We need a driverless pallet stacker for our own warehouses, about 60 a year. People push pallets between floor rows and conveyor stations all day and we can't staff it any more. It has to pick up Euro pallets from the short side: two openings, 227 mm wide and 100 mm high, either side of a 145 mm middle block. They stand side by side along the aisles, only 100 mm apart. Rated load is 1,200 kg at a 600 mm load centre. Forks must reach 1.5 m, full lift within 20 s. The stations are on level floor and open underneath.

Loaded, it should travel at 1 m/s and manage 5 % ramps with the load down. It waits with its pallet in bays 2.3 m long and 1.2 m wide, passes 3.0 m doors, and must turn on the spot inside a 2.9 m circle. The upper floor allows 2.5 t for truck and load together. One charge should last an 8 hour shift, at about 500 W on average.

The buildings are dry, with concrete floors. Laser reflectors already hang on the walls about 2.6 m up. The charging docks are there too: 24 V, up to 90 A, two sprung contacts one above the other, 76 mm apart, centred 195 mm above the floor. People walk the same aisles, so ISO 3691-4 applies. Our own fitters look after the trucks, so batteries and electrics must come out without stripping the whole thing.

The designer's answer:

**Where the wheels can go**

The load decides the layout. A counterbalanced truck carries the pallet about 0.75 m ahead of its front axle. With its own centre of mass 0.6 m behind that axle, it needs 1,200 × 0.75 / 0.6 = 1,500 kg merely to balance. That makes 2.7 t with the load, and the floor allows 2.5 t. Legs outside the pallet would be lighter, but they don't fit into 100 mm gaps. So the legs go into the pallet's openings, under the forks.

The height then adds up tightly: 20 mm of ground clearance, a 50.8 mm leg, 7.8 mm of air and a 6.35 mm fork deck put the fork top at 85 mm, in a 100 mm opening. The 85 mm load rollers look up through windows in the decks. Each fork is 180 mm wide, which leaves 14.5 mm at the outer blocks.

Rollers near the fork tips would keep the load inside the wheelbase, but the nose would then swing about 1.8 m from the turning centre, against 1.45 m allowed. I put them 630 mm behind the body, 965 mm from the steered wheel. The outermost point is then the beacon bracket, at 1.28 m. The price is that the load centre lies 145 mm behind the rollers, so the body must balance 1,200 × 0.145 = 174 kg m. I estimate that it does so between three and four times over.

At the foot of a 5 % ramp the floor rises 518 × 0.05 = 26 mm under the leg's tip. A straight leg would scrape, so its underside rises to 35 mm there.

**One stage, and a screw**

The lift is 1,650 mm. With a carriage 452 mm tall and two 15 mm buffers, a single-stage mast ends at 2,222 mm, well under the doors. A telescopic mast would save height that nobody needs. A hydraulic ram would add oil, hoses and a valve to control position; a 32 × 10 mm ball screw gives position directly from the motor's encoder.

Load and carriage weigh about 1,360 kg, or 13.3 kN. The 2.2 kW motor gives 7.3 N m. Through the 4:1 bevel gearbox at 85 % overall, that makes 7.3 × 4 × 0.85 × 2π / 0.010 = 15.6 kN, at 120 mm/s. The screw hangs from bearings in the crown, so the load pulls it straight. It turns at 720 rpm; I estimate whirling at 1,150.

A ball screw runs back under load. That puts up to 13,300 × 0.010 / 2π / 4 = 5.3 N m on the motor, against a 16 N m spring brake. A centrifugal brake limits the speed if the holding brake is released without power, and a bronze safety nut backs up the ball nut.

The carriage only rests on the nut, over a rubber pad. If the forks land on something, the nut runs on for up to 41 mm and a switch stops it; stopping from full speed takes about 17 mm.

**Forks and mast under load**

Each fork sees 600 kg × 9.81 × 0.6 m = 3.5 kN m at its heel. Its two side blades alone, 19 mm thick and 53.65 mm deep, would work at 193 MPa; the welded deck lowers that. At this thickness S355 yields at 345 MPa.

The load acts 810 mm behind the mast's middle. With guide rollers 355 mm apart on two rails, each takes 1,200 × 9.81 × 0.81 / 0.355 / 2 = 13.4 kN from the load. The rails are heavy channels, tied to the bulkhead at four heights.

**One wheel that drives and steers**

The drive wheel hangs in a slewing ring and turns ±100°, so the truck can pivot about its load rollers. The 1.5 kW motor gives 133 N m at the wheel, or 1.16 kN at 115 mm radius, and 1.2 m/s. A 5 % ramp takes 2,200 × 9.81 × 0.05 = 1.08 kN, and rolling about 0.3 kN more. That is above the continuous rating but far below the 3.5 kN peak. I estimate 4.4 kN on the wheel when laden, so at a friction of 0.6 it can pass on 2.6 kN.

Empty, the wheel carries about 6.2 kN. Scrubbing a 75 mm tread on the spot takes about 0.6 × 6,200 × 0.075 / 4 = 70 N m; the steering gearmotor and its 5:1 gears give 155.

Two sprung castors steady the body. They are soft for 12 mm, so that the drive wheel keeps its grip over a ramp's crest, and then solid.

**People in the aisle**

One safety scanner looks out under the raised front skirt, and one looks down from below the head. Rubber flaps keep feet from the load. No safety scanner watches the flanks or the fork side, so the safety controller limits turning to 13° a second, and forks-first travel to 0.3 m/s. The navigation scanner's stand is screwed to the crown, and its window shows between 2,580 and 2,645 mm.

**Power and leads**

Two 12.8 V, 180 Ah lithium iron phosphate packs in series hold 4.6 kWh. The shift needs 0.5 × 8 = 4.0 kWh. Charging stops at 90 %, so that lowering can always feed energy back; that leaves 4.15 kWh.

Copper bars 200 mm long forgive sideways docking errors. They are dead until a coded switch finds the dock.

The traction leads cross from turret to panel in a free arch, which takes up the steering's twist. Signals for the carriage run in an energy chain beside the right rail.

**Sixty a year: cut, fold, weld**

At this volume tooling makes no sense. Chassis, mast and forks are mostly S355, cut from plate or sawn from bar and channel, then welded and painted. Covers are 1.9 and 3 mm sheet, flat, folded or rolled. Machining is kept for what must fit closely or can't be cut flat, such as bearing seats, gear centres, the legs' roller windows and their tapered ends. Weldments vary, so shims fill the gaps under the mast's feet and between shell and chassis. Motors, gearboxes, screw, bearings, wheels, sensors and most electrics are bought.

**Building and servicing it**

The chassis gets its rollers and castors first, then the mast, batteries, screw and carriage. The crown closes the mast. The drive unit is built on the bench and lowered through the shelf. Panel, cables, posts and head follow, and the shell comes on near the end, from the front.

In service, each battery slides out through a rear hatch with the forks raised. The lift's brake alone shouldn't hold them up meanwhile. So the fitter raises them to 1.2 m, screws two 16 mm steel pins into a mast tie from behind, and lowers the carriage onto their heads. The forks then stand at 812 mm, and the carriage clears the hatch covers by 32 mm. Each pin carries half of the carriage's 160 kg, 785 N at up to 41 mm from the tie. That makes 32 N m, or 340 MPa in its M12 thread, where a 12.9 screw yields at about 1,080. Only while the pins go in, and again while they come out, does the brake hold the forks alone, with the centrifugal brake behind it. The pins are kept on the shelf, behind the front door. The front door gives on the power electronics and steering gearmotor. The hood lifts off the controls after one plug, two nuts and two screws.

**Check against the brief**

- 1,200 kg at 600 mm: to be tested under load. By calculation the lift drive has 17 % in hand, and the fork blades stay below yield. Fatigue of the welds at their heels has to be worked out before release.
- Forks to 1.5 m: met, 1,735 mm at the buffers. Full lift in 20 s: met, about 17 s with the slow ends. Stations: met, legs and rollers pass underneath at up to 85 mm, and forks 60 mm deep come free in the 100 mm openings.
- Pallets and 100 mm gaps: met by size for pallets at the aisle, but docking must hold within 14.5 mm, which no trial has shown yet. The flaps are 1,090 mm across, so neighbours may stand out by 0.2 m at most, and the truck can't follow into a gap between them.
- 1 m/s laden: met, 1.2 m/s body first. Forks first it creeps.
- 5 % ramps: to be tested. Peak force suffices, but over a crest I estimate that the castors leave the drive wheel only 2.5 kN, so 1.5 kN of grip against 1.4 needed. Motor heat on long ramps is open too: 1.4 kN is above the continuous 1.16, so I must ask the buyer how long the ramps are, and work out the heating.
- Bay of 2.3 × 1.2 m: met, 2.03 × 1.09 m with the pallet. Doors of 3.0 m: met, 2.65 m. Turning circle of 2.9 m: met, 2.56 m.
- Floor load: about 2.2 t, to be confirmed on scales.
- 8 hours: to be tested. Only 4 % is in hand at 500 W, and the two scanners of step 1, at 6 W each, would take 0.1 of those 0.15 kWh. Packs also lose capacity with age, and 4 % gone already misses the shift, so larger ones must be chosen before release.
- Reflectors and docks: met by position, with the scanner's window at 2.6 m and the bars 76 mm apart, centred at 195 mm; docking is to be tested.
- ISO 3691-4: missed so far. The flanks and the fork side have speed limits and plain obstacle sensors but no safety scanner (step 1 below). The rest is still to be assessed and tested.
- Service: met for batteries and electrics. If the batteries are flat and the forks low, a supply at the battery plug must raise the forks first.

The weakest spot is stability. With the rated load at full height I estimate that it tips sideways at 4°, so it may raise loads only on level floor. That follows from keeping the legs inside the pallet. A 5 % ramp alone leans it by 2.9°, so a level sensor on the panel watches both directions. Beyond 1°, with the forks over 200 mm, the safety controller stops travel and lifting, and lets the forks only come down.

Two more points are still open, and both hold up the release, as people could be hurt:

1. Safety scanners at the body's rear corners must watch the flanks and the fork side, and the flaps there must be cut back to clear their view. The model has neither yet. How to watch the floor behind a lowered pallet has to be worked out, and may mean closing off the places where the truck sets pallets down.
2. A tilting-platform test must show whether the raised load is stable enough within the level sensor's 1°; if not, lift height or rated load must come down, and the brief leaves only 0.2 m of height for that.

design.py (build123d, millimetres) builds the pieces and their assembly, and ends with product, the parts list, where each made piece names the folder of its shop programs. Its other words: bodies: what moves as one, the first standing still; joins: how the copies of a body hold; joints: a tree, each at 0 in the pose drawn; stops: copies that meet at the end of a range; couples: gears, screws, belts and cables; rolls: how it runs on the floor; cables: drawn only; order: each copy with the way it comes from, and how far; show: about six seconds of the product at work; along: threaded on before the wire is fixed; carries: the load of its use; yearly: how many are made in a year; spec: the ratings, loads, sizes and flows of such a product; drives: what moves each axis; tools: tool points with their payload; unit: two parts of one bought reducer or screw; tolerances: datums, sizes and fits that matter, by piece. Part 1 of 5:

FILE: design.py
"""Driverless fork-over pallet stacker, 1200 kg: one steered drive wheel, and a ball-screw lift in a single-stage mast.
x runs forward from the body's rear face, y to the left, z up from the floor."""

from functools import cache
from itertools import count
from math import acos, asin, atan2, cos, degrees, pi, radians, sin, sqrt, tan

from build123d import *


# Stock gauges
SHROUD_T = 1.9
SKIN_T = 3.04
HEEL_T = 4.76
DECK_T, DECK_R = 6.35, 9
FRAME_T = 9.53
PLATE_T = 12.7
HEAVY_T = 19.05

# ISO metric threads: pitch and clearance hole
PITCH = {3: 0.5, 4: 0.7, 5: 0.8, 6: 1, 8: 1.25, 10: 1.5, 12: 1.75, 16: 2, 20: 2.5}
CLEAR = {3: 3.4, 4: 4.5, 5: 5.5, 6: 6.6, 8: 9, 10: 11, 12: 13.5}
BUTTON_D, BUTTON_HOLE, RING_NUT_H = 22, 22.3, 6  # IEC 60947-5-1 panel hole
SENSOR_D, SENSOR_L = 12, 60  # M12 x 1 barrel
CLINCH = {5: (6.4, 8.7, 2), 6: (8.7, 11, 4)}  # clinch nuts: hole, body and height
STANDOFF_D = 4.2  # hole for an M3 clinch standoff
LEAD_IN, SPIGOT_PLAY, BEARING_PRESS = 0.5, 0.15, 0.012
EDGE_BREAK = 0.4  # at 45 degrees, on the cut edges that a hand meets

# Shell
BODY_L, BODY_W, BODY_H = 570, 810, 1360
SIDE_Y = BODY_W / 2
CORNER_R = 55
CORNER_X, CORNER_Y = BODY_L - CORNER_R, SIDE_Y - CORNER_R
SLOPE, SLOPE_X, SLOPE_R = 45, 238, 30
SIDE_Z, SIDE_STEP_X, SKIRT_Z = (30, 35), 265, 110
ROOF_Z = BODY_H - SKIN_T
SEAM = 2
DOOR_Y, DOOR_Z, DOOR_GAP = 254, (304, 918), 3
HINGE_X, HINGE_Y, HINGE_Z = BODY_L - 9, DOOR_Y - 8, (400, 800)
LATCH_Y, LATCH_Z = -205, 610
DOOR_STOP_W, DOOR_STOP_L = 36, 400
SCANNER_NOTCH_W, SCANNER_NOTCH_Z = 44, 168
RESET_X, RESET_Z = 258, 1237
SIDE_SENSOR_X, SIDE_SENSOR_Z, SIDE_SENSOR_PITCH = 450, 158, 50
SIDE_SENSOR_L, SIDE_SENSOR_H, SIDE_SENSOR_D, SIDE_SENSOR_PLUG = 130, 52, 32, 32
SHELL_HOLES = [(30, 445), (SIDE_SENSOR_X, 200)]
SHELL_PLAY, SHELL_FLOAT, SHIM_Z, SHIM_END = 2.66, 4.4, (135, 225, 465), 490  # room beside the chassis, and in the screw holes
LATCH_WING = (8, 44, 18)

# Console, in the slope's own plane
CONSOLE_X, CONSOLE_W, CONSOLE_H, CONSOLE_GAP, CONSOLE_LAP = 393, 345, 184, 1, 20
STUD_HOLES = [(u, v) for u in (-162, 162) for v in (-60, 60)]
SCREEN_W, SCREEN_H, SCREEN_T = 243, 138, 6
SCREEN_CUT = (205, 110)
SCREEN_HOLES = [(u, v) for u in (-112, 112) for v in (-45, 45)]
LEDGE_X, LEDGE_W, HOOD_STUDS = 260, 36, [(u, -232) for u in (-200, 200)]
SOCKET_AT, STOP_AT, SWITCH_AT = (-136, -48), [(-330, 7), (330, 7)], (-241, 7)

# Side flaps
FLAP_X, FLAP_T, FLAP_REACH, FLAP_Z = 75, 20, 140, (30, 425)
BRACKET_Z, BRACKET_H, BRACKET_NECK, BRACKET_FOOT, BRACKET_STRIP, BRACKET_LEG, BRACKET_R = 292, 232, 170, 60, 32, 90, 8
BRACKET_HOLES = [(44, z) for z in (-100, 100)]
FLAP_HOLES = [(y, z) for y in (47, 73) for z in (-85, 85)]
REFLECTOR_Z = 145

# Legs and load rollers
LEG_Y, LEG_W, LEG_H, LEG_Z = 195, 120.65, 50.8, 20
ROOT_X, ROOT_W = (-62, -45), 136
LEG_TOP = LEG_Z + LEG_H
LEG_TIP, LEG_END, LEG_NOSE_L, LEG_NOSE_R = -1148, 180, 388, 25
TAPER_L, TAPER_H = 380, 15
ROLLER_X, ROLLER_D = -630, 85
# Laden, a roller carries 840 kg on two double-row 4204 (L10 22,000 km), and 1140 kg in a turn with the load 50 mm off centre.
ROLLER_W, ROLLER_BEARING_W = 100, 18
WINDOW_L, WINDOW_W, WINDOW_R = 120, ROLLER_W + 6, 12
AXLE_D, AXLE_FIT, AXLE_L, AXLE_THREAD = 20, 0.02, 119, 17
CAP_D, CAP_T = 38, 6
CAP_BORE, CAP_FIT, END_PLAY, SLEEVE_D, SLEEVE_BORE, SLEEVE_PLAY = 25, 0.03, 0.8, 27, 20.5, 0.6
CAP_SEAT_D, CAP_FLOAT = 42, 0.3  # spot faces on the leg, and the axle's end play on them
CAP_SEAT_Y, CAP_REACH = (AXLE_L - CAP_FLOAT) / 2, (AXLE_L - ROLLER_W) / 2 - END_PLAY
BEARING_D, BEARING_W, BEARING_RACE = 47, 14, 28.6  # 6204

# Mast
RAIL_X, RAIL_D, RAIL_W, RAIL_T, RAIL_Y = -22, 114.3, 50.8, 12.7, 200
RAIL_FRONT = RAIL_X + RAIL_D
SCREW_X = RAIL_X + RAIL_D / 2
SOLE_TOP, MAST_TOP = LEG_TOP + HEAVY_T, 2222
RAIL_SHIM_T, RAIL_WING, RAIL_SHIM_X = 2.28, (14, 242), (48, 52)
RAIL_FOOT_HOLES, RAIL_FOOT_HOLE, SOLE_THREAD, SOLE_SPARE = [(30, 222), (72, 222)], 12, 14, 1.6
RAIL_Z = SOLE_TOP + RAIL_SHIM_T + PLATE_T
TIE_L, TIE_H, TIE_Z, TIE_HOLES = 380, 76.2, (135, 360, 800, 1270), (-120, -60, 60, 120)
# Two pins in the third tie carry the empty carriage in service: their length, their height over the tie's middle, and where the shelf keeps them
PROP_L, PROP_UP, PROP_AT = 30, 20, [(534, -190), (534, -160)]
BROW_Z = 1990
STRIP_W, STRIP_Z, STRIP_Y, STRIP_HOLES = 22.225, (1400, 2200), 213.5, (1425, 1675, 1925, 2175)
RAIL_HOLES, RAIL_HOLE_Y = ((RAIL_T - RAIL_D) / 2, (RAIL_D - RAIL_T) / 2), 25
POST_D, POST_Y, POST_Z, POST_R = 95, (205, 345), (1358, 2440), 4
MARKER_Z, MARKER_L, MARKER_H = (2111, 2010), 55, 33
BUFFER_D, BUFFER_H, BUFFER_STUD = 25, 15, 12

# Chassis
FRAME_Y, FRAME_TOP = SIDE_Y - SKIN_T - SHELL_PLAY, ROOF_Z - SHELL_PLAY
INNER_Y = FRAME_Y - FRAME_T
FRAME_Z, FRAME_END, COLUMN_X, COLUMN_Z = 35, 508, 150, 420
BULK_X = RAIL_FRONT + HEAVY_T
BULK_FRONT = BULK_X + PLATE_T
DUCT_Y, DUCT_Z, DUCT_D = 285, 1270, 80
SHELF_Z = 297
SHELF_TOP, SHELF_END = SHELF_Z + HEAVY_T, BODY_L - HEAVY_T
SHELF_HOLE, PINION_ROOM = 292, 80
WEB_Y, WEB_END, TOW_EYE, TOW_EYE_D = 150, 385, (345, 210), 30
GUARD_X, GUARD_Z, GUARD_HOLE, GUARD_R, GUARD_GAP = (170, 498), 240, 274, 7, 6
SCANNER_PLATE_W = 60
CASTOR_X, CASTOR_Y, CASTOR_H, CASTOR_D, CASTOR_W, CASTOR_TRAIL = 295, 280, 165, 115, 55, 35
CASTOR_HOLES = [(x, y) for x in (-40, 40) for y in (-52.5, 52.5)]  # 105 x 80 castor plate
CASTOR_PIVOT, CASTOR_CROWN, CASTOR_LUG, CASTOR_PLATE, CASTOR_SPRING = (46, -78), -34, (-42, -28), 6, (16, 24, 20)
CASTOR_SWING, CASTOR_PRELOAD = [0, 8.3], 2.5  # the wheel rises 12 mm
CASTOR_TOP, CASTOR_SHIM_T, CASTOR_SHIMS = (110, 135, 10), 1.9, 4
SEAT_L, SEAT_Z = 150, CASTOR_H + CASTOR_SHIMS * CASTOR_SHIM_T
LEAD_HOLES, LEAD_HOLE_D, LIMIT_LEAD = [(524, -232), (524, 214), (524, -334), (524, 334)], 32, (140, 90)
HOOD_HOLES = (-235, 235)
STRAP_AT, STRAP_D, STRAP_RUN = (155, -80), 8, (20, 60, 95)

# Charging plate
CHARGE_Y, CHARGE_Z = 68, 195
HOLDER_W, HOLDER_Z = 364, (106, 301)
INSULATOR_W, INSULATOR_H, INSULATOR_T, INSULATOR_R = 310, 142, 9.525, 7
BAR_L, BAR_W, BAR_T, BAR_SUNK, BAR_Z, BAR_HOLES = 200, 34.925, 6.35, 3, (-38, 38), (-70, 70)
CHARGE_HOLES = [(y, z) for y in (-135, 135) for z in (-25, 25)]
DOCK_SWITCH_AT, DOCK_SWITCH_HOLE = (108, -12), 13
CHARGE_WING, CHARGE_WINDOW = 50, (244, 110)
BUSH_D, BUSH_PLAY, BUSH_FLANGE, BUSH_H, BUSH_PROUD = 12, 0.2, 18, 11, 0.8
BUSH_L = HEAVY_T - BAR_SUNK + BUSH_PROUD
LUG_T, LUG_D, LUG_REACH = 2, 12, 36  # DIN 46235, 35 mm2 on M6

# Drive unit
DRIVE_X, WHEEL_D, WHEEL_W, WHEEL_RIM = 335, 230, 75, 190
WHEEL_WEB, WHEEL_PILOT, WHEEL_PCD = (-2, 12), 50, 80
HELICAL_RATIO, BEVEL_RATIO, LAY_Y = 4, 6, 60.5
CASE_Z, GEAR_Z, NECK_Z, NECK_D, NECK_PCD = 235, 265, 345, 150, 130
MODULE, RING_TEETH, PINION_TEETH, BACKLASH = 3, 90, 18, 0.25
CENTRES, PINION_ANGLE = MODULE * (RING_TEETH + PINION_TEETH) / 2, 44
PINION_Z, PINION_W, PINION_BORE, KEY_W, KEY_TO = 263, 25, 20, 6, 12.8  # DIN 6885 key 6 x 6
SLEW_D, SLEW_RACE, SLEW_H, SLEW_STEP, SLEW_PCD, SLEW_INNER_PCD, SLEW_RECESS = 254, 205, 30, 5, 232, 175, 3
DRIVE_PLATE_L, DRIVE_PLATE_W, DRIVE_PLATE_BORE = 370, 352, 200
DRIVE_PLATE_TOP = SHELF_TOP + HEAVY_T
DRIVE_HOLES = [(x, y) for x in (-168, 168) for y in (-140, 140)]
STEER_PILOT, STEER_PCD, STEER_FLANGE_T = 62, 78, 10
PORT_D, PORT_RADIUS, PORT_ANGLE = 30, 147, 20
STEER_RANGE, STOP_RADIUS, STOP_D, STOP_H, ARM_W = 100, 145, 25, 30, 24
STOP_ANGLE = 180 - STEER_RANGE - 2 - degrees(asin((ARM_W + STOP_D) / 2 / STOP_RADIUS))
ADAPTOR_D, MOTOR_PILOT, MOTOR_PCD, MOTOR_FLANGE_T, COUNTERBORE = 200, 110, 180, 12, (15, 9)
MOTOR_Z = NECK_Z + HEAVY_T
MOTOR_D, MOTOR_L, MOTOR_SHAFT, BRAKE_L, ENCODER_L = 150, 215, 19, 50, 35
RELEASE_REACH, TERMINAL_X, TERMINAL_HOLES = 112, MOTOR_D / 2 + 22, [(y, MOTOR_L - 50) for y in (-15, 15)]
CENTRE_SWITCH, CENTRE_SWITCH_HOLES = ((-180, -140), (-10, 10), (0, 8)), [(-170, y) for y in (-5, 5)]
GLAND_Z, GLAND_D, GLAND_PLATE = 730, 42, 64

# Forks and carriage, with z from the top of the forks
FORK_Z, FORK_LOW, LIFT = 330, 85, 1650
FORK_L, FORK_W, FORK_H, HEEL_X = 1150, 180, 60, -175
FORK_TIP, FORK_OUT = HEEL_X - FORK_L, LEG_Y + FORK_W / 2
NOSE_L, NOSE_H, NOSE_TIP_W, NOSE_R, BLADE_TAPER = 150, 32, 96, 34, 180
FORK_WINDOW = (76, ROLLER_W + 10)
TONGUE_W, CONDUIT_D, CONDUIT_T, CONDUIT_X = 141, 7.938, 1.7, (-1150, -215)
CONDUIT_Y, CONDUIT_Z = LEG_Y - FORK_W / 2 + HEAVY_T + CONDUIT_D / 2, -DECK_T - CONDUIT_D / 2
HEEL_KNEE, HEEL_TOP_X, CARRIAGE_H = 206, -119, 362
FACE_X, CARRIAGE_END = -80, -25
FACE_FRONT = FACE_X + PLATE_T
FORK_HOLES = [(side * LEG_Y + y, z) for side in (-1, 1) for y in (-25, 25) for z in (60, 310)]
KEY_HOLE = 24  # in the heel plate, over each fork bolt
LEG_ROOM, CARRIAGE_WINDOW = 136, (180, 140)
CHEEK_Y, CHEEK_FRONT, CHEEK_EAR = 127, 72, -50
CHEEK_MID = CHEEK_Y + HEAVY_T / 2
CHEEK_Z = (SOLE_TOP + BUFFER_H - FORK_LOW, MAST_TOP - BUFFER_H - FORK_LOW - LIFT)
GUIDE_Z, GUIDE_D, GUIDE_W, GUIDE_STUD, GUIDE_PLAY = (70, 425), 88, 30, 30, 0.5
DOWEL_X, DOWEL_D, DOWEL_HOLE, GUIDE_WASHER = -25, 6, 6.2, (21, 44, 8)  # the washer is DIN 7349
SHIM_D, SHIM_T = 42, 1  # DIN 988, chosen at assembly to set the side play
BLADE_HOLE, SPLITTER_X, SPLITTER_Z, SPLITTER_SIZE, SPLITTER_HOLES = (-135, -26), -40, 130, (48, 20, 44), (-15, 15)
BRIDGE_Z, BRIDGE_HOLE, BRIDGE_FRONT, BRIDGE_LEAD = 200, 56, 62, (-32, -74)
PALLET_SENSOR_Z = 33  # looks at the deck board of a Euro pallet, 22 to 44 above the forks that carry it

# Lift drive
SCREW_D, LEAD, GROOVE_W, GROOVE_H, JOURNAL_D, DRIVE_END_D = 32, 10, 6, 2.4, 25, 20
NUT_D, NUT_L, NUT_FLANGE, NUT_FLATS, NUT_FLANGE_T, NUT_PCD = 50, 90, 80, 62, 14, 65  # DIN 69051, 32 x 10
SAFETY_NUT_D, SAFETY_NUT_L, SAFETY_NUT_PLAY = 48, 45, 1
CARRIER_D, CARRIER_ARM, CARRIER_TAB, PAD_T, PAD_BORE = 100, (32, 168), 76, 10, 54
PIN_Y, PIN_D, PIN_L, PIN_THREAD, PIN_HOLE, LIFT_OFF_X, LIFT_OFF_GAP = 68, 16, 70, 18, 20, SCREW_X - 64, 4  # ISO 7379, 16 x 70 on M12
CARRIER_TOP, NUT_FLOAT = BRIDGE_Z - PAD_T, PIN_L - PAD_T - HEAVY_T
NUT_Z = CARRIER_TOP - HEAVY_T
FOOT_D, FOOT_FLANGE_T, FOOT_BOSS, FOOT_H, FOOT_PCD, FOOT_FLOOR, FOOT_FLOAT = 88, 8, 58, 20, 73, 3, 2
CROWN_D, CROWN_T = 177.8, 44.45
CROWN_TOP = MAST_TOP + CROWN_T
THRUST_D, THRUST_W, THRUST_SEAT, CROWN_BORE = 62, 34, 38, 50  # two 7305
THRUST_Z = CROWN_TOP - THRUST_SEAT
CROWN_HOLES, CROWN_LEAD, CROWN_LEAD_D = (-150, -50, 50, 150), (80, -112), 20
GEARBOX_W, GEARBOX_FOOT_T, GEARBOX_AXIS, GEARBOX_REACH, LIFT_RATIO = 110, 14, 88, 78, 4
SPEED_BRAKE_D, SPEED_BRAKE_L, SPEED_BRAKE_WALL = 110, 36, 5
GEARBOX_HOLES = [(x, y) for x in (-38, 38) for y in (-78, 78)]
# From 120 mm/s the lift stops in 17 mm. Two switches hold it to 30 mm/s over the last 75 mm down and 40 mm up; from that speed it stops in 2 mm.
# The third is the final limit, 6 mm under the upper buffers. At the bottom the nut runs on from under the carriage, and the lift-off switch ends it.
LIMIT_Y, LIMIT_GAP, LOW_LIMIT_Z, HIGH_LIMIT_Z = 134, 2, SOLE_TOP + BUFFER_H + 80, (MAST_TOP - BUFFER_H - 45, MAST_TOP - BUFFER_H - 10)
TROUGH_W, TROUGH_H, TROUGH_T, TROUGH_Z, TROUGH_HOLE = 38.1, 25.4, 3.175, (120, 1320), 25
CHAIN_Y, CHAIN_SECTION, CHAIN_Z, CHAIN_LINK, CHAIN_HOLES = -78, (16, 26), (1000, 2070), 40, (2025, 2055)
CHAIN_BEND, CHAIN_BASE, CHAIN_END_Z, CHAIN_END_HOLES = 38, 4, (100, 150), (112, 138)
TROUGH_FLOOR = RAIL_FRONT - TROUGH_T
CHAIN_X = TROUGH_FLOOR - CHAIN_SECTION[0] / 2
CHAIN_END_X = CHAIN_X - 2 * CHAIN_BEND
CHAIN_SEAT = CHAIN_END_X - CHAIN_SECTION[0] / 2
TROUGH_SCREWS, CHAIN_SCREWS = [z + TROUGH_HOLE for z in TIE_Z[:-1]], [TIE_Z[-1] + TROUGH_HOLE, *CHAIN_HOLES]

# Head
HEAD_Z = (MAST_TOP - SHROUD_T, 2447)
HEAD_X, HEAD_Y, HEAD_NOSE, HEAD_NOSE_Y, HEAD_R = POST_D + SEAM, 264, 488, 72, 75
HEAD_FLOOR_HOLES, HEAD_GROMMET, HEAD_GROMMET_D, ANTENNA_AT = [(135, -90), (135, 90)], (190, 0), 32, (150, 100)
BACK_Y, BACK_FLANGE, BACK_HOLES, LID_X = 194, 40, (-130, 130), -2
RELEASE_HOLE, RELEASE_HOLE_D = (400, 0), 80
CROWN_MID = MAST_TOP + CROWN_T / 2
NAV_X, NAV_BOX, NAV_BOX_R, NAV_BOX_Z, NAV_TOP, NAV_D = 42, 156, 35, (2312, 2580), 2645, 90
NAV_Y = -(RAIL_Y - SHROUD_T + NAV_BOX / 2)
STAND_W, STAND_Z, STAND_R, STAND_REACH, STAND_HOLES, BOX_SCREW_Z = 76, 2500, 19, 122, (-20, 20), 2465
STAND_WINDOW, STAND_WINDOW_Z, STAND_WINDOW_R = (48, 40), 2290, 6
NAV_HOLES = [(x, y) for x in (-24, 24) for y in (-30, 30)]
BEACON_X, BEACON_D, BEACON_BASE_H, BEACON_H, BEACON_Z, BEACON_PCD = 575, 128, 73, 180, 2380, 64
BEACON_FOOT_D, BEACON_FOOT_T = 140, 8
MOUNT_W, MOUNT_END, MOUNT_LIP, MOUNT_Z = 70, 650, 25, 2255
SPOT_AT, SPOT_TILT, SPOT_SIZE, SPOT_HOLES, MOUNT_HOLE_Z, SPOT_LEAD_Z = (608, 2288), 35, (116, 84, 70), (2270, 2308), 2360, 2337

# Safety scanners, hood downward
SCANNER_W, SCANNER_D, SCANNER_CAP, SCANNER_BODY, SCANNER_H, HOOD_D = 102, 106, 15, 95, 152, 94
LOW_SCANNER = (508, -193, 202)
REAR_HOLES, SIDE_HOLES = [(y, -z) for y in (-20, 20) for z in (52, 80)], [(-35, -75), (15, -75)]
TILT_AT, TILT, TILT_SLOT = (293, 2106), 50, 28
TILT_END, TILT_Z, TILT_FOOT_TOP, TILT_FOOT_W, TILT_HOLE_Y, TILT_HOLE_Z = 256, (2034, 2140), 2195, 34, 70, (2093, 2171)

# Pendant
PENDANT_Y, PENDANT_W, PENDANT_Z, POCKET_Z, POCKET_SIZE = -265, 86, (1645, 1815), (1670, 1730), (66, 38)
POCKET_SLOT = 20  # for the cord
PENDANT_HOLES = [(PENDANT_Y + y, z) for y in (-35, 35) for z in (1655, 1805)]

# Batteries and electrics
BATTERY_Y, BATTERY_SIZE, BATTERY_POSTS, BATTERY_SOCKETS = 297, (390, 170, 320), (90, 150), (0, 30)
BATTERY_X, TRAY_TOP = BULK_X + BATTERY_SIZE[0] / 2, SHELF_TOP + SKIN_T
BAY_Y, BAY_TOP, EAR_TOP, EAR_Z, EAR_HOLES = (203, 387), 660, 690, 676, (-60, 60)
TRAY_LIP, TRAY_STOP_W, TRAY_PLAY, TRAY_HOLES = 25, 100, 1, [(x, y) for x in (160, 460) for y in (-50, 50)]
HATCH_Z, HATCH_LAP, HATCH_HOLES = (SHELF_TOP, 700), 20, (230, 374)
HATCH_SCREWS = [(y, z) for y in HATCH_HOLES for z in (HATCH_Z[0] - HATCH_LAP / 2, HATCH_Z[1] + HATCH_LAP / 2)]
PILLAR_L, PILLAR_FLATS, PILLAR_THREAD, PANEL_T = 20, 13, 12, 6.35
PANEL_X, PANEL_Y, PANEL_Z, PANEL_SHOULDER = BULK_FRONT + PILLAR_L + PANEL_T, 375, (680, 1257), (235, 1218)
PANEL_HOLES = [(y, z) for y in (-358, 358) for z in (740, 1160)]
FLANGE_T, POST_H, SOCKET_H = 5, 14, 6
# Each unit on the panel: width, height and depth, its screw holes, its terminal posts and its sockets
CONTROLLER = ((155, 180, 60), [(y, z) for y in (-68, 68) for z in (-80, 80)], [(-45, 45), (45, 45), (-45, -45), (0, -45), (45, -45)],
              [(y, 0) for y in range(-55, 56, 22)])
STEER_DRIVE = (110, 150, 45), [(-45, -66), (45, 66)], [(-30, 35), (30, 35), (0, -35)], [(y, 0) for y in range(-40, 41, 20)]
B_MINUS, B_PLUS, PHASE_OUT = range(3)  # the posts of all three controllers
ENCODER_IN, CAN_IN, CAN_OUT, ENABLE_IN, KEY_IN, BRAKE_OUT = range(6)
CONTACTOR = (52, 110, 60), [(0, -47), (0, 47)], [(0, 18), (0, -18)], [(16, 0)]
FUSE = (130, 34, 28), [(-57, 0), (57, 0)], [(-28, 0), (28, 0)], []
PLUG = (140, 70, 33), [(-62, 0), (62, 0)], [(22, 16), (22, -16), (-22, 16), (-22, -16)], []
MINUS_BAR = (150, 34, 20), [(-68, 0), (68, 0)], [(y, 0) for y in range(-50, 51, 20)], []
FUSE_BOX = (70, 90, 45), [(0, -38), (0, 38)], [(y, z) for y in (-16, 16) for z in (-14, 14)], []
COMPUTER = (220, 110, 55), [(y, z) for y in (-102, 102) for z in (-40, 40)], [], [(80, -30), (80, 0), (80, 30)]
RADIO = (100, 90, 35), [(-43, 0), (43, 0)], [], [(-15, -20), (15, -20), (0, 20)]
SOUNDER = (80, 50, 30), [(-33, 0), (33, 0)], [], [(14, 0)]
LEVEL_SENSOR = (44, 80, 30), [(0, -33), (0, 33)], [], [(0, 0)]
HOOD_SOCKET = (155, 50, 30), [(-70, 0), (70, 0)], [], [(y, z) for y in range(-52, -9, 14) for z in (-8, 8)]
HOOD_PLUG_Y, HOOD_PLUG_SIZE = 32, (54, 40, 45)
# The power side and the hood's plug lie in the door's opening
CONTROLLER_AT, CONTACTOR_AT, MINUS_BAR_AT, HOOD_SOCKET_AT = [(-170, 825), (170, 825)], [(-64, 745), (64, 745)], (-170, 708), (170, 706)
PLUG_AT, FUSE_AT, FUSE_BOX_AT = (0, 880), (0, 823), (0, 755)
LOOP_AT, LOOP_FOOT = (DRIVE_X, -310, 750), 45
LOOP_HOLES = [(LOOP_AT[1] + y, LOOP_AT[2] + 30) for y in (-18, 18)]
# The controls lie in the hood's opening
STEER_DRIVE_AT, COMPUTER_AT, RADIO_AT, SOUNDER_AT = (292, 1132), (-110, 1200), (-295, 1105), (-295, 1190)
LEVEL_SENSOR_AT = (25, 1200)
DIN_Z, DIN_L, DIN_W, DIN_H, DIN_HOLES = 1095, 468, 35, 7.5, (-220, 0, 220)  # EN 60715 top-hat rail
DIN_UNITS = {"Safety controller": (-152, 160), "Input module": (-35, 70), "Network switch": (25, 45), "Converter": (80, 60), "Terminal block": (172, 120)}
DIN_UNIT_H, DIN_UNIT_D = 90, 70
BOARD_AT, BOARD_SIZE, BOARD_R, BOARD_T, BOARD_HOLE, STANDOFF_H = (130, 1200), (160, 80), 3, 1.6, 3.2, 14
HEADERS = [(-54, -30), (6, -30), *[(u, 30) for u in range(-60, 61, 20)]]  # supply, inputs, beacon, spot, two amber, two red, sounder
BOARD_HOLES = [(u, v) for u in (-75, 75) for v in (-35, 35)]

X, Y, Z = Vector(1, 0, 0), Vector(0, 1, 0), Vector(0, 0, 1)
SIDES = (-1, 1)
CUT = Mode.SUBTRACT


def outline(*corners):
    """A face through corners (u, v), or (u, v, radius) where they are rounded."""
    face = Face(Wire.make_polygon([corner[:2] for corner in corners]))
    for u, v, radius in (corner for corner in corners if len(corner) > 2):
        face = face.fillet_2d(radius, [face.vertices().sort_by_distance((u, v, 0))[0]])
    return face


def frame(u, v, radius=None):
    """A rectangle between two pairs of limits."""
    return outline(*[(a, b, radius) if radius else (a, b) for a, b in ((u[0], v[0]), (u[1], v[0]), (u[1], v[1]), (u[0], v[1]))])


def inset(path, gap):
    """The path that runs beside another, on its left."""
    ways = [(Vector(b) - Vector(a)).normalized() for a, b in zip(path, path[1:])]
    points = [Vector(p) + Z.cross(a + b) * (gap / (1 + a.dot(b))) for p, a, b in zip(path, [ways[0], *ways], [*ways, ways[-1]])]
    return [(p.X, p.Y) for p in points]


def folded(path, thickness, radius):
    """The section of a bent sheet: the metal lies left of the path, and radius is the inner one."""
    other = inset(path, thickness)
    lefts = [(Vector(b) - Vector(a)).cross(Vector(c) - Vector(b)).Z > 0 for a, b, c in zip(path, path[1:], path[2:])]
    near = [(*p, radius + thickness * left) for p, left in zip(path[1:], lefts)]
    far = [(*p, radius + thickness * (not left)) for p, left in zip(other[1:], lefts)]
    return outline(path[0], *near, path[-1], other[-1], *far[::-1], other[0])


def span(middle, size):
    return middle - size / 2, middle + size / 2


def polar(diameter, count, start=0):
    return [(diameter / 2 * cos(a), diameter / 2 * sin(a)) for a in (radians(start + 360 * k / count) for k in range(count))]


def block(x, y, z, mode=Mode.ADD):
    """A box between three pairs of limits."""
    with Locations((min(x), min(y), min(z))):
        Box(abs(x[1] - x[0]), abs(y[1] - y[0]), abs(z[1] - z[0]), align=Align.MIN, mode=mode)


def bosses(diameter, starts, way, length, mode=Mode.ADD):
    with Locations(*[Plane(start, z_dir=way) for start in starts]):
        Cylinder(diameter / 2, length, align=(Align.CENTER, Align.CENTER, Align.MIN), mode=mode)


def holes(diameter, starts, way, depth):
    bosses(diameter, starts, way, depth, CUT)


def blind_threads(size, starts, way, depth, spare=3):
    """Tapped holes with their tap drill some pitches deeper."""
    holes(size, starts, way, depth)
    holes(round(size - PITCH[size], 1), starts, way, depth + spare * PITCH[size])


def countersinks(size, starts, way, depth):
    """Clearance holes for ISO 10642 screws."""
    holes(CLEAR[size], starts, way, depth)
    with Locations(*[Plane(start, z_dir=way) for start in starts]):
        Cone(1.12 * size, size / 2, 0.62 * size, align=(Align.CENTER, Align.CENTER, Align.MIN), mode=CUT)


def lead_ins(diameter, starts, way):
    """Chamfers at the mouths of seats."""
    with Locations(*[Plane(start, z_dir=way) for start in starts]):
        Cone(diameter / 2 + LEAD_IN, diameter / 2 - LEAD_IN, 2 * LEAD_IN, align=(Align.CENTER, Align.CENTER, Align.MIN), mode=CUT)


def cut_edges(part, *ways):
    """The edges round the sides of a plate or a bent sheet that look these ways, without its round holes."""
    edges = ShapeList()
    for way in ways:
        skin = [part.faces().filter_by(lambda face: face.normal_at().dot(way) > 0.99).sort_by(SortBy.AREA)[-1]]
        for face in skin:
            for edge in face.edges():
                other = next(other for other in part.faces() if other != face and edge in other.edges())
                if other.normal_at(edge @ 0.5).dot(face.normal_at(edge @ 0.5)) > 0.99:
                    skin += [other] * (other not in skin)
                elif not edge.is_closed:
                    edges.append(edge)
    return edges


def hole_edges(part, diameter):
    return part.edges().filter_by(GeomType.CIRCLE).filter_by(lambda edge: edge.is_closed and abs(2 * edge.radius - diameter) < 0.01)


def break_edges(edges, size):
    """With a size of 0 the piece stays as it comes from the cutting table."""
    if size:
        chamfer(edges, size)


def circles(diameter, points):
    """Round holes in the open sketch."""
    with Locations(*points):
        Circle(diameter / 2, mode=CUT)


def turned(*profile, mode=Mode.ADD, plane=Plane.XY):
    """A body of revolution about the plane's z, from (radius, height) corners."""
    revolve(plane.location * Plane.XZ.location * outline(*profile), Axis(plane.origin, plane.z_dir), mode=mode)


def gear(teeth):
    """Involute spur teeth at 20 degrees, one of them on +x."""
    pitch, angle = MODULE * teeth / 2, radians(20)
    base, root, tip = pitch * cos(angle), pitch - 1.25 * MODULE, pitch + MODULE
    half = lambda r: (pi * MODULE / 2 - BACKLASH) / (2 * pitch) + tan(angle) - angle - tan(a := acos(min(base / r, 1))) + a
    radii = [max(base, root) + (tip - max(base, root)) * k / 4 for k in range(5)]
    edges = []
    for middle in (2 * pi * k / teeth for k in range(teeth)):
        point = lambda r, a: Vector(r * cos(middle + a), r * sin(middle + a))
        for side in SIDES:
            edges.append(Edge.make_spline([point(r, side * half(r)) for r in radii]))
            if root < base:
                edges.append(Edge.make_line(point(root, side * half(base)), point(base, side * half(base))))
        edges.append(Edge.make_three_point_arc(point(tip, -half(tip)), point(tip, 0), point(tip, half(tip))))
        edges.append(Edge.make_three_point_arc(point(root, half(root)), point(root, pi / teeth), point(root, 2 * pi / teeth - half(root))))
    return Face(Wire.combine(edges)[0])


def under_slope(x):
    """Height of the hood's underside on the console slope."""
    return BODY_H - (x - SLOPE_X) * tan(radians(SLOPE)) - SKIN_T / cos(radians(SLOPE))


SLOPE_OUT = Vector(sin(radians(SLOPE)), 0, cos(radians(SLOPE)))
on_slope = lambda x: (x, 0, BODY_H - (x - SLOPE_X) * tan(radians(SLOPE)))
CONSOLE = Plane(on_slope(CONSOLE_X), x_dir=Y, z_dir=SLOPE_OUT)
PINION_AT = polar(2 * CENTRES, 1, PINION_ANGLE)[0]
PORT_AT = polar(2 * PORT_RADIUS, 1, PORT_ANGLE)[0]
STEER_HOLES = [(PINION_AT[0] + x, PINION_AT[1] + y) for x, y in polar(STEER_PCD, 4, PINION_ANGLE + 45)]
SLEW_HOLES = polar(SLEW_PCD, 8, PINION_ANGLE + 22.5)
RING_HOLES = [point for turn in (-51, -17, 17, 51) for point in polar(SLEW_INNER_PCD, 2, turn)]
STOP_HOLES = [polar(2 * STOP_RADIUS, 1, side * STOP_ANGLE)[0] for side in SIDES]
NECK_HOLES, MOTOR_HOLES = polar(NECK_PCD, 6), polar(MOTOR_PCD, 4, 45)
NUT_HOLES = [polar(NUT_PCD, 1, middle + turn)[0] for middle in (90, 270) for turn in (-45, 0, 45)]
FOOT_HOLES = polar(FOOT_PCD, 4, 45)
RAIL_SCREWS = [(SCREW_X + x, side * (RAIL_Y - RAIL_HOLE_Y)) for side in SIDES for x in RAIL_HOLES]
RAIL_FOOT_SCREWS = [(x, side * y) for side in SIDES for x, y in RAIL_FOOT_HOLES]
BAR_SCREWS = [(y, z) for z in BAR_Z for y in BAR_HOLES]
FLAP_FEET = [(FLAP_X + side * (FLAP_T / 2 + x), BRACKET_Z + z) for side in SIDES for x, z in BRACKET_HOLES]
SIDE_SENSOR_HOLES = [(x, SIDE_SENSOR_Z) for x in span(SIDE_SENSOR_X, SIDE_SENSOR_PITCH)]
TILTED = Pos(TILT_AT[0], 0, TILT_AT[1]) * Rot(0, TILT, 0)
TILT_HOLES = [((p := (TILTED * Pos(x, 0, z)).position).X, p.Z) for x, z in SIDE_HOLES]
HEAD_PATH = [(HEAD_X, -HEAD_Y), (HEAD_NOSE, -HEAD_NOSE_Y), (HEAD_NOSE, HEAD_NOSE_Y), (HEAD_X, HEAD_Y)]
NOSE_PATH = [(FORK_TIP + NOSE_L, FORK_W / 2), (FORK_TIP, NOSE_TIP_W / 2), (FORK_TIP, -NOSE_TIP_W / 2), (FORK_TIP + NOSE_L, -FORK_W / 2)]
HEEL_PATH = [(HEEL_TOP_X, CARRIAGE_H), (HEEL_X, HEEL_KNEE), (HEEL_X, 0)]
UNITS = [*[(CONTROLLER, at) for at in CONTROLLER_AT], (STEER_DRIVE, STEER_DRIVE_AT), *[(CONTACTOR, at) for at in CONTACTOR_AT],
         (FUSE, FUSE_AT), (PLUG, PLUG_AT), (MINUS_BAR, MINUS_BAR_AT), (FUSE_BOX, FUSE_BOX_AT), (COMPUTER, COMPUTER_AT), (RADIO, RADIO_AT),
         (SOUNDER, SOUNDER_AT), (HOOD_SOCKET, HOOD_SOCKET_AT), (LEVEL_SENSOR, LEVEL_SENSOR_AT)]
UNIT_HOLES = [(y + u, z + v) for (_, screws, _, _), (y, z) in UNITS for u, v in screws]
STANDOFF_HOLES = [(BOARD_AT[0] + u, BOARD_AT[1] + v) for u, v in BOARD_HOLES]
TRAY_SCREWS = [(x, side * BATTERY_Y + y) for side in SIDES for x, y in TRAY_HOLES]
BATTERY_SCREWS = [(side * BATTERY_Y + y, EAR_Z) for side in SIDES for y in EAR_HOLES]
GLAND_PHASES, GLAND_SIGNALS = polar(16, 3, -120), polar(26, 3, 60)


# ---- Chassis

def make_leg(edge_break=EDGE_BREAK, stock=0):
    """One piece from under the mast, where it is wider, to beyond the load roller, which runs in its window. Its flanks are spot-faced
    under the axle's caps; stock is what the torch leaves in the window for the mill."""
    with BuildPart() as leg:
        with BuildSketch():
            right = [(LEG_TIP + LEG_NOSE_L, -LEG_W / 2), (ROOT_X[0], -LEG_W / 2, 20), (ROOT_X[1], -ROOT_W / 2, 20), (LEG_END, -ROOT_W / 2)]
            add(outline(*right, *[(x, -y, *r) for x, y, *r in right[::-1]]))
            add(frame(span(ROLLER_X, WINDOW_L - 2 * stock), span(0, WINDOW_W - 2 * stock), WINDOW_R), mode=CUT)
        extrude(amount=LEG_H)
        holes(CAP_BORE, [(ROLLER_X, -LEG_W / 2, ROLLER_D / 2 - LEG_Z)], Y, LEG_W)
        for side in SIDES:
            seat = (ROLLER_X, side * CAP_SEAT_Y, ROLLER_D / 2 - LEG_Z)
            holes(CAP_SEAT_D, [seat], side * Y, LEG_W / 2 - CAP_SEAT_Y)
            lead_ins(CAP_BORE, [seat], -side * Y)
        break_edges(cut_edges(leg, Z, -Z).filter_by(lambda e: e.center().X > LEG_TIP + LEG_NOSE_L + SEAM), edge_break)
    return leg.part


def make_leg_nose(edge_break=EDGE_BREAK):
    """Its underside rises, so that it glides into a pallet. It carries no load; the bevel of its seam is filled and ground flush."""
    with BuildPart() as nose:
        with BuildSketch():
            add(outline((0, -LEG_W / 2, LEG_NOSE_R), (LEG_NOSE_L, -LEG_W / 2), (LEG_NOSE_L, LEG_W / 2), (0, LEG_W / 2, LEG_NOSE_R)))
        extrude(amount=LEG_H)
        with BuildSketch(Plane.XZ):
            add(outline((0, 0), (TAPER_L, 0), (0, TAPER_H)))
        extrude(amount=LEG_W, both=True, mode=CUT)
        break_edges(cut_edges(nose, Z, -Z).filter_by(lambda e: e.center().X < LEG_NOSE_L - SEAM), edge_break)
    return nose.part


def make_sole_plate(edge_break=EDGE_BREAK):
    """Joins the legs and carries the mast; the threads over the legs are blind. Through its port an anvil backs the foot of the lift screw
    while the thrust bearings are pressed on; a plug then keeps the floor's dirt from the foot bearing."""
    with BuildPart() as sole:
        with BuildSketch():
            right = [(RAIL_X, -RAIL_Y), (DECK_T + 1, -RAIL_Y, 3), (DECK_T + 1, -INNER_Y), (LEG_END, -INNER_Y)]
            add(outline(*right, *[(x, -y, *r) for x, y, *r in right[::-1]]))
            circles(6, [*[(SCREW_X + x, y) for x, y in FOOT_HOLES], STRAP_AT])
            circles(PORT_D, [(SCREW_X, 0)])
        extrude(amount=HEAVY_T)
        blind_threads(8, [(SCREW_X, side * CHEEK_MID, HEAVY_T) for side in SIDES], -Z, SOLE_THREAD, SOLE_SPARE)
        blind_threads(10, [(x, y, HEAVY_T) for x, y in RAIL_FOOT_SCREWS], -Z, SOLE_THREAD, SOLE_SPARE)
        break_edges(cut_edges(sole, Z, -Z), edge_break)
    return sole.part


def make_bulkhead():
    """The hood rests on its top edge, and the batteries slide in through its two notches."""
    with BuildPart() as bulkhead:
        with BuildSketch(Plane.YZ):
            add(frame((-INNER_Y, INNER_Y), (SOLE_TOP, ROOF_Z)))
            circles(DUCT_D, [(side * DUCT_Y, DUCT_Z) for side in SIDES])
            circles(CLEAR[12], [(y, z) for y in TIE_HOLES for z in TIE_Z])
            for side in SIDES:
                add(frame(sorted((side * BAY_Y[0], side * BODY_W)), (SHELF_TOP, BAY_TOP), 2), mode=CUT)
            circles(8, [*PANEL_HOLES, *BATTERY_SCREWS])
            circles(SENSOR_D, [(LIMIT_Y, LOW_LIMIT_Z)])
        extrude(amount=PLATE_T)
        blind_threads(6, [(PLATE_T / 2, y, ROOF_Z) for y in HOOD_HOLES], -Z, 14)
    return bulkhead.part


def make_side_frame(edge_break=EDGE_BREAK):
    """Skirt and corner column in one; the shell is screwed to it."""
    with BuildPart() as side:
        with BuildSketch(Plane.XZ):
            add(outline((DECK_T, FRAME_Z), (FRAME_END, FRAME_Z, 10), (FRAME_END, SHELF_TOP + 14, 10), (COLUMN_X + 90, SHELF_TOP + 14, 40),
                        (COLUMN_X, COLUMN_Z, 40), (COLUMN_X, FRAME_TOP, 10), (DECK_T, FRAME_TOP)))
            circles(6, SHELL_HOLES)
            circles(8, FLAP_FEET)
            circles(5, SIDE_SENSOR_HOLES)
            circles(14, [(SIDE_SENSOR_X, SIDE_SENSOR_Z)])
        extrude(amount=FRAME_T / 2, both=True)
        break_edges(cut_edges(side, Y, -Y).filter_by(lambda e: e.center().X > DECK_T + SEAM), edge_break)
    return side.part


def make_rear_plate(edge_break=EDGE_BREAK):
    """Closes the body beside the mast, and steps over the leg; a battery goes through its opening."""
    with BuildPart() as plate:
        with BuildSketch(Plane.YZ):
            step = LEG_Y + ROOT_W / 2 + SEAM
            add(outline((POST_Y[0], LEG_TOP), (step, LEG_TOP, 1), (step, FRAME_Z), (FRAME_Y, FRAME_Z), (FRAME_Y, FRAME_TOP), (POST_Y[0], FRAME_TOP)))
            add(frame((0, BAY_Y[1]), HATCH_Z, 2), mode=CUT)
            circles(6, HATCH_SCREWS)
        extrude(amount=DECK_T / 2, both=True)
        break_edges(cut_edges(plate, X, -X), edge_break)
    return plate.part


def make_battery_hatch(edge_break=EDGE_BREAK):
    # On the rear face, and free when the forks are up
    with BuildPart() as hatch:
        with BuildSketch(Plane.YZ):
            add(frame((POST_Y[0], FRAME_Y), (HATCH_Z[0] - HATCH_LAP, HATCH_Z[1] + HATCH_LAP), 4))
            circles(CLEAR[6], HATCH_SCREWS)
        extrude(amount=SHROUD_T / 2, both=True)
        break_edges(cut_edges(hatch, X, -X), edge_break)
    return hatch.part


def make_web(edge_break=EDGE_BREAK):
    """Gusset from the sole plate to the shelf, with an eye for towing; its nose closes the side of the gear guard."""
    with BuildPart() as web:
        with BuildSketch(Plane.XZ):
            add(outline((BULK_FRONT, SOLE_TOP), (LEG_END, SOLE_TOP), (WEB_END, CASTOR_H - 12), (WEB_END, GUARD_Z - 30, 20),
                        (GUARD_X[1], GUARD_Z - 8), (GUARD_X[1], SHELF_Z), (BULK_FRONT, SHELF_Z)))
            circles(TOW_EYE_D, [TOW_EYE])
        extrude(amount=PLATE_T / 2, both=True)
        nose = cut_edges(web, Y, -Y).filter_by(lambda e: e.center().X > LEG_END and e.center().Z < SHELF_Z - SEAM)
        break_edges(nose + hole_edges(web, TOW_EYE_D), edge_break)
    return web.part


def make_gear_guard():
    """Keeps fingers and dirt from the steering gears; the gearbox's flange turns in its hole."""
    with BuildPart() as guard:
        with BuildSketch(Plane.XZ):
            (rear, front), top = GUARD_X, SHELF_Z - 1
            add(folded([(rear, top), (rear, GUARD_Z), (front, GUARD_Z), (front, top)], HEEL_T, GUARD_R))
        extrude(amount=WEB_Y, both=True)
        holes(GUARD_HOLE, [(DRIVE_X, 0, GUARD_Z)], Z, HEEL_T)
    return guard.part


def make_castor_seat():
    with BuildPart() as seat:
        with BuildSketch():
            add(frame(span(0, SEAT_L), (WEB_Y + PLATE_T - CASTOR_Y, INNER_Y - CASTOR_Y)))
            circles(10, CASTOR_HOLES)
        extrude(amount=PLATE_T)
    return seat.part


def make_castor_shim():
    """Sets a castor's height: one comes out for each 2 mm that the drive wheel's tread wears, and goes back with a new wheel."""
    with BuildPart() as shim:
        with BuildSketch():
            RectangleRounded(*CASTOR_TOP)
            circles(CLEAR[10], CASTOR_HOLES)
        extrude(amount=CASTOR_SHIM_T)
    return shim.part


def make_shelf():
    """Carries the drive unit and the batteries."""
    with BuildPart() as shelf:
        with BuildSketch():
            add(outline((BULK_FRONT, -INNER_Y), (SHELF_END, -INNER_Y, 40), (SHELF_END, INNER_Y, 40), (BULK_FRONT, INNER_Y)))
            circles(SHELF_HOLE, [(DRIVE_X, 0)])
            circles(PINION_ROOM, [(DRIVE_X + PINION_AT[0], PINION_AT[1])])
            for x, y in LEAD_HOLES:
                add(frame((x - LEAD_HOLE_D / 2, BODY_L + LEAD_HOLE_D), span(y, LEAD_HOLE_D), 15), mode=CUT)
            circles(14, [LIMIT_LEAD])
            circles(12, [*[(DRIVE_X + x, y) for x, y in DRIVE_HOLES], *PROP_AT])
        extrude(amount=HEAVY_T)
        blind_threads(4, [(x, y, HEAVY_T) for x, y in TRAY_SCREWS], -Z, 11)
    return shelf.part

def make_charge_bracket(edge_break=EDGE_BREAK):
    with BuildPart() as bracket:
        with BuildSketch(Plane.XY.offset(CHARGE_Z - 75)):
            half = HOLDER_W / 2 - 8
            add(folded([(-CHARGE_WING, -half), (0, -half), (0, half), (-CHARGE_WING, half)], DECK_T, DECK_R))
        extrude(amount=SHELF_Z - CHARGE_Z + 75)
        with BuildSketch(Plane.YZ):
            add(frame(span(0, CHARGE_WINDOW[0]), span(CHARGE_Z, CHARGE_WINDOW[1]), 10))
        extrude(amount=-DECK_T, mode=CUT)
        holes(6, [(0, y, CHARGE_Z + z) for y, z in CHARGE_HOLES], -X, DECK_T)
        break_edges(cut_edges(bracket, X, -X).filter_by(lambda e: e.center().Z < SHELF_Z - SEAM), edge_break)
    return bracket.part


def make_scanner_plate():
    with BuildPart() as plate:
        with BuildSketch(Plane.YZ):
            half = SCANNER_PLATE_W / 2
            add(outline((-half, SKIRT_Z, 8), (half, SKIRT_Z, 8), (half, SHELF_Z), (-half, SHELF_Z)))
            circles(CLEAR[5], [(y, LOW_SCANNER[2] + z) for y, z in REAR_HOLES])
            circles(34, [(0, LOW_SCANNER[2] - SCANNER_CAP / 2)])
        extrude(amount=-FRAME_T)
    return plate.part


def make_roller_axle():
    """A little longer than the leg is wide over its spot faces: the caps clamp on its ends, and leave the window's walls free."""
    with BuildPart() as axle:
        Cylinder((AXLE_D - AXLE_FIT) / 2, AXLE_L)
        chamfer(axle.edges().filter_by(GeomType.CIRCLE), 1)
        for end in SIDES:
            blind_threads(8, [(0, 0, end * AXLE_L / 2)], -end * Z, AXLE_THREAD)
    return axle.part


def make_axle_cap():
    """Its spigot carries the axle in the leg's wall, and reaches in to the bearing's inner ring."""
    with BuildPart() as cap:
        bore, spigot = AXLE_D / 2, (CAP_BORE - CAP_FIT) / 2
        turned((0, 0), (bore, 0), (bore, LEAD_IN - CAP_REACH), (bore + LEAD_IN, -CAP_REACH), (spigot - LEAD_IN, -CAP_REACH), (spigot, LEAD_IN - CAP_REACH),
               (spigot, 0), (CAP_D / 2, 0), (CAP_D / 2, CAP_T - 2), (CAP_D / 2 - 2, CAP_T), (0, CAP_T))
        countersinks(8, [(0, 0, CAP_T)], -Z, CAP_T)
    return cap.part


def make_roller_sleeve():
    """Lies between the inner rings; the roller's core keeps it on the axis until the axle is in."""
    with BuildPart() as sleeve:
        length = ROLLER_W - 2 * ROLLER_BEARING_W
        turned((SLEEVE_BORE / 2, 0), (SLEEVE_D / 2, 0), (SLEEVE_D / 2, length), (SLEEVE_BORE / 2, length))
    return sleeve.part


def make_charge_holder():
    with BuildPart() as holder:
        with BuildSketch():
            add(frame(span(0, HOLDER_W), [z - CHARGE_Z for z in HOLDER_Z]))
            circles(CLEAR[6], CHARGE_HOLES)
            circles(BUSH_D, BAR_SCREWS)
            circles(SENSOR_D, [DOCK_SWITCH_AT])
        extrude(amount=-HEAVY_T)
        with BuildSketch():
            RectangleRounded(INSULATOR_W + 1, INSULATOR_H + 1, INSULATOR_R)
        extrude(amount=-INSULATOR_T, mode=CUT)
    return holder.part


def make_charge_insulator():
    with BuildPart() as insulator:
        with BuildSketch():
            RectangleRounded(INSULATOR_W, INSULATOR_H, INSULATOR_R)
            circles(BUSH_D, BAR_SCREWS)
            circles(DOCK_SWITCH_HOLE, [DOCK_SWITCH_AT])
        extrude(amount=-INSULATOR_T)
        with BuildSketch():
            with Locations(*[(0, z) for z in BAR_Z]):
                RectangleRounded(BAR_L + 0.6, BAR_W + 0.6, INSULATOR_R)
        extrude(amount=-BAR_SUNK, mode=CUT)
        countersinks(6, CHARGE_HOLES, -Z, INSULATOR_T)
    return insulator.part


def make_charge_bar():
    with BuildPart() as bar:
        with BuildSketch():
            RectangleRounded(BAR_L, BAR_W, INSULATOR_R)
        extrude(amount=-BAR_T)
        countersinks(6, [(y, 0) for y in BAR_HOLES], -Z, BAR_T)
    return bar.part


def make_charge_bush():
    """Carries the current from a bar to its cable lug, and is longer than the plastic is thick, so that the screw clamps metal on metal."""
    with BuildPart() as bush:
        bore, shank, top = CLEAR[6] / 2, (BUSH_D - BUSH_PLAY) / 2, BUSH_L
        turned((bore, -BUSH_H), (BUSH_FLANGE / 2, -BUSH_H), (BUSH_FLANGE / 2, 0), (shank, 0), (shank, top - LEAD_IN), (shank - LEAD_IN, top), (bore, top))
    return bush.part


# ---- Drive unit

def make_drive_plate():
    """The slewing ring's recess and the gearmotor's bore set the centre distance of the gears. The gearmotor lifts out with its pinion on, and
    the ring gear's teeth are seen and greased through the port beside it; the door gives on both."""
    with BuildPart() as plate:
        with BuildSketch():
            RectangleRounded(DRIVE_PLATE_L, DRIVE_PLATE_W, 20)
            Circle(DRIVE_PLATE_BORE / 2, mode=CUT)
            circles(STEER_PILOT, [PINION_AT])
            circles(PORT_D, [PORT_AT])
            circles(CLEAR[12], DRIVE_HOLES)
            circles(CLEAR[8], SLEW_HOLES)
            circles(5, STEER_HOLES)
            circles(10, STOP_HOLES)
        extrude(amount=HEAVY_T)
        holes(SLEW_D, [(0, 0)], Z, SLEW_RECESS)
        lead_ins(SLEW_D, [(0, 0)], Z)
        blind_threads(3, [(x, y, HEAVY_T) for x, y in CENTRE_SWITCH_HOLES], -Z, 9)
    return plate.part


def make_ring_gear():
    with BuildPart() as ring:
        with BuildSketch():
            add(gear(RING_TEETH))
            Circle(NECK_D / 2, mode=CUT)
            circles(CLEAR[8], RING_HOLES)
        extrude(amount=HEAVY_T)
        lead_ins(NECK_D, [(0, 0)], Z)
    return ring.part


def make_pinion():
    with BuildPart() as pinion:
        with BuildSketch():
            add(gear(PINION_TEETH))
            Circle(PINION_BORE / 2, mode=CUT)
            add(frame((0, KEY_TO), span(0, KEY_W)), mode=CUT)
        extrude(amount=PINION_W)
    return pinion.part


def make_motor_adaptor():
    """Centres the motor on the gearbox; its arm meets the steering stops 2 degrees past the range."""
    with BuildPart() as adaptor:
        with BuildSketch() as plan:
            Circle(ADAPTOR_D / 2)
            add(frame((-STOP_RADIUS - 12, 0), span(0, ARM_W), 4))
            fillet(plan.vertices().filter_by(lambda v: abs(abs(v.Y) - ARM_W / 2) < 0.01 and v.X > -ADAPTOR_D / 2), 12)
            Circle(MOTOR_PILOT / 2, mode=CUT)
            circles(8, MOTOR_HOLES)
            circles(CLEAR[8], NECK_HOLES)
        extrude(amount=HEAVY_T)
        holes(COUNTERBORE[0], [(x, y, HEAVY_T) for x, y in NECK_HOLES], -Z, COUNTERBORE[1])
        lead_ins(MOTOR_PILOT, [(0, 0, HEAVY_T)], -Z)
    return adaptor.part


def make_steering_stop():
    with BuildPart() as stop:
        turned((CLEAR[10] / 2, 0), (STOP_D / 2, 0), (STOP_D / 2, STOP_H - 1), (STOP_D / 2 - 1, STOP_H), (CLEAR[10] / 2, STOP_H))
    return stop.part


def make_lead_guide():
    """Stands on the traction motor's terminal box, and holds the leads on the steering axis."""
    with BuildPart() as guide:
        top = GLAND_Z - MOTOR_Z + SKIN_T
        with BuildSketch(Plane.XZ):
            add(folded([(TERMINAL_X + SKIN_T, TERMINAL_HOLES[0][1] - 15), (TERMINAL_X + SKIN_T, top), (-GLAND_PLATE / 2, top)], SKIN_T, SKIN_T))
        extrude(amount=GLAND_PLATE / 2, both=True)
        holes(GLAND_D, [(0, 0, top)], -Z, SKIN_T)
        holes(CLEAR[5], [(TERMINAL_X, y, z) for y, z in TERMINAL_HOLES], X, SKIN_T)
    return guide.part


def make_lead_bracket():
    """Stands on the panel, and holds the fixed end of the traction leads' arch beside the turret."""
    with BuildPart() as bracket:
        x, y, z = LOOP_AT
        with BuildSketch(Plane.XZ.offset(-y)):
            add(folded([(PANEL_X, z + LOOP_FOOT), (PANEL_X, z), (x + GLAND_PLATE / 2, z)], SKIN_T, SKIN_T))
        extrude(amount=GLAND_PLATE / 2, both=True)
        holes(GLAND_D, [LOOP_AT], Z, SKIN_T)
        holes(CLEAR[5], [(PANEL_X, *hole) for hole in LOOP_HOLES], X, SKIN_T)
    return bracket.part


# ---- Mast

def make_rail():
    """Channel with its back at y = 0, open toward +y. The mast is welded in a jig and straightened, to a gauge within 0.5."""
    with BuildPart() as rail:
        with BuildSketch():
            add(frame(span(0, RAIL_D), (0, RAIL_W)))
            add(frame(span(0, RAIL_D - 2 * RAIL_T), (RAIL_T, RAIL_W)), mode=CUT)
        extrude(amount=MAST_TOP - RAIL_Z)
        blind_threads(6, [(x, RAIL_HOLE_Y, MAST_TOP - RAIL_Z) for x in RAIL_HOLES], -Z, 14)
    return rail.part


def rail_foot_plan(x):
    """What lies between two limits of the left rail's foot, whose wing takes the screws."""
    (start, outer), inner = RAIL_WING, RAIL_Y - RAIL_W
    with BuildSketch() as plan:
        add(outline((RAIL_X, inner), (RAIL_FRONT, inner), (RAIL_FRONT, outer, 6), (start, outer, 6), (start, RAIL_Y, 4), (RAIL_X, RAIL_Y)))
        add(frame(x, (0, SIDE_Y)), mode=Mode.INTERSECT)
        circles(RAIL_FOOT_HOLE, RAIL_FOOT_HOLES)
    return plan.sketch


def make_rail_foot():
    """Welded under a rail, and screwed down on the sole plate over two shims. Under the rated load the rear flange presses on it with 34 kN."""
    with BuildPart() as foot:
        extrude(rail_foot_plan((RAIL_X, RAIL_FRONT)), amount=PLATE_T / 2, both=True)
    return foot.part


def make_foot_shim(x):
    """One lies under each flange of a rail. With the mast bolted to the bulkhead, each is chosen in the gauge that fills its own gap to 0.1."""
    with BuildPart() as shim:
        extrude(rail_foot_plan(x), amount=RAIL_SHIM_T / 2, both=True)
    return shim.part


def make_rear_foot_shim():
    return make_foot_shim((RAIL_X, RAIL_SHIM_X[0]))


def make_front_foot_shim():
    return make_foot_shim((RAIL_SHIM_X[1], RAIL_FRONT))


def make_mast_tie():
    """The lowest of the four ties holds the rails' feet to the chassis, beside the screw's foot bearing. The third takes the prop pins, in the two
    threads under the carriage's cheeks."""
    with BuildPart() as tie:
        with BuildSketch(Plane.YZ):
            Rectangle(TIE_L, TIE_H)
            circles(12, [*[(y, 0) for y in TIE_HOLES], *[(side * CHEEK_MID, PROP_UP) for side in SIDES]])
            circles(5, [(CHAIN_Y, TROUGH_HOLE)])
        extrude(amount=HEAVY_T)
    return tie.part


def make_mast_brow(edge_break=EDGE_BREAK):
    """Top cross member; it carries the tilted scanner, and the crown is screwed to its edge."""
    with BuildPart() as brow:
        with BuildSketch(Plane.YZ):
            add(frame(span(0, TIE_L), (BROW_Z, MAST_TOP)))
            circles(6, [(side * TILT_HOLE_Y, z) for side in SIDES for z in TILT_HOLE_Z])
            circles(SENSOR_D, [(LIMIT_Y, z) for z in HIGH_LIMIT_Z])
            circles(5, [(CHAIN_Y, z) for z in CHAIN_HOLES])
        extrude(amount=HEAVY_T)
        blind_threads(10, [(HEAVY_T / 2, y, MAST_TOP) for y in CROWN_HOLES], -Z, 20)
        break_edges(cut_edges(brow, X).sort_by(Axis.Z)[:-1] + cut_edges(brow, -X).sort_by(Axis.Z)[:1], edge_break)
    return brow.part


def make_chain_trough():
    """Guides the energy chain past the mast ties; its back is y = 0, and it is open toward +y."""
    with BuildPart() as trough:
        with BuildSketch(Plane.XY.offset(TROUGH_Z[0])):
            add(frame(span(0, TROUGH_W), (0, TROUGH_H)))
            add(frame(span(0, TROUGH_W - 2 * TROUGH_T), (TROUGH_T, TROUGH_H)), mode=CUT)
        extrude(amount=TROUGH_Z[1] - TROUGH_Z[0])
        countersinks(5, [(0, TROUGH_T, z) for z in TROUGH_SCREWS], -Y, TROUGH_T)
        holes(CLEAR[5], [(0, 0, CHAIN_SCREWS[0])], Y, TROUGH_T)
    return trough.part


def make_post_rest():
    """Backs the front of a post."""
    with BuildPart() as rest:
        block(span(0, DECK_T), (RAIL_Y, RAIL_Y + STRIP_W), STRIP_Z)
    return rest.part


def make_post_strip():
    """The back of a post is screwed to it."""
    with BuildPart() as strip:
        add(make_post_rest())
        holes(6, [(-DECK_T / 2, STRIP_Y, z) for z in STRIP_HOLES], X, DECK_T)
    return strip.part
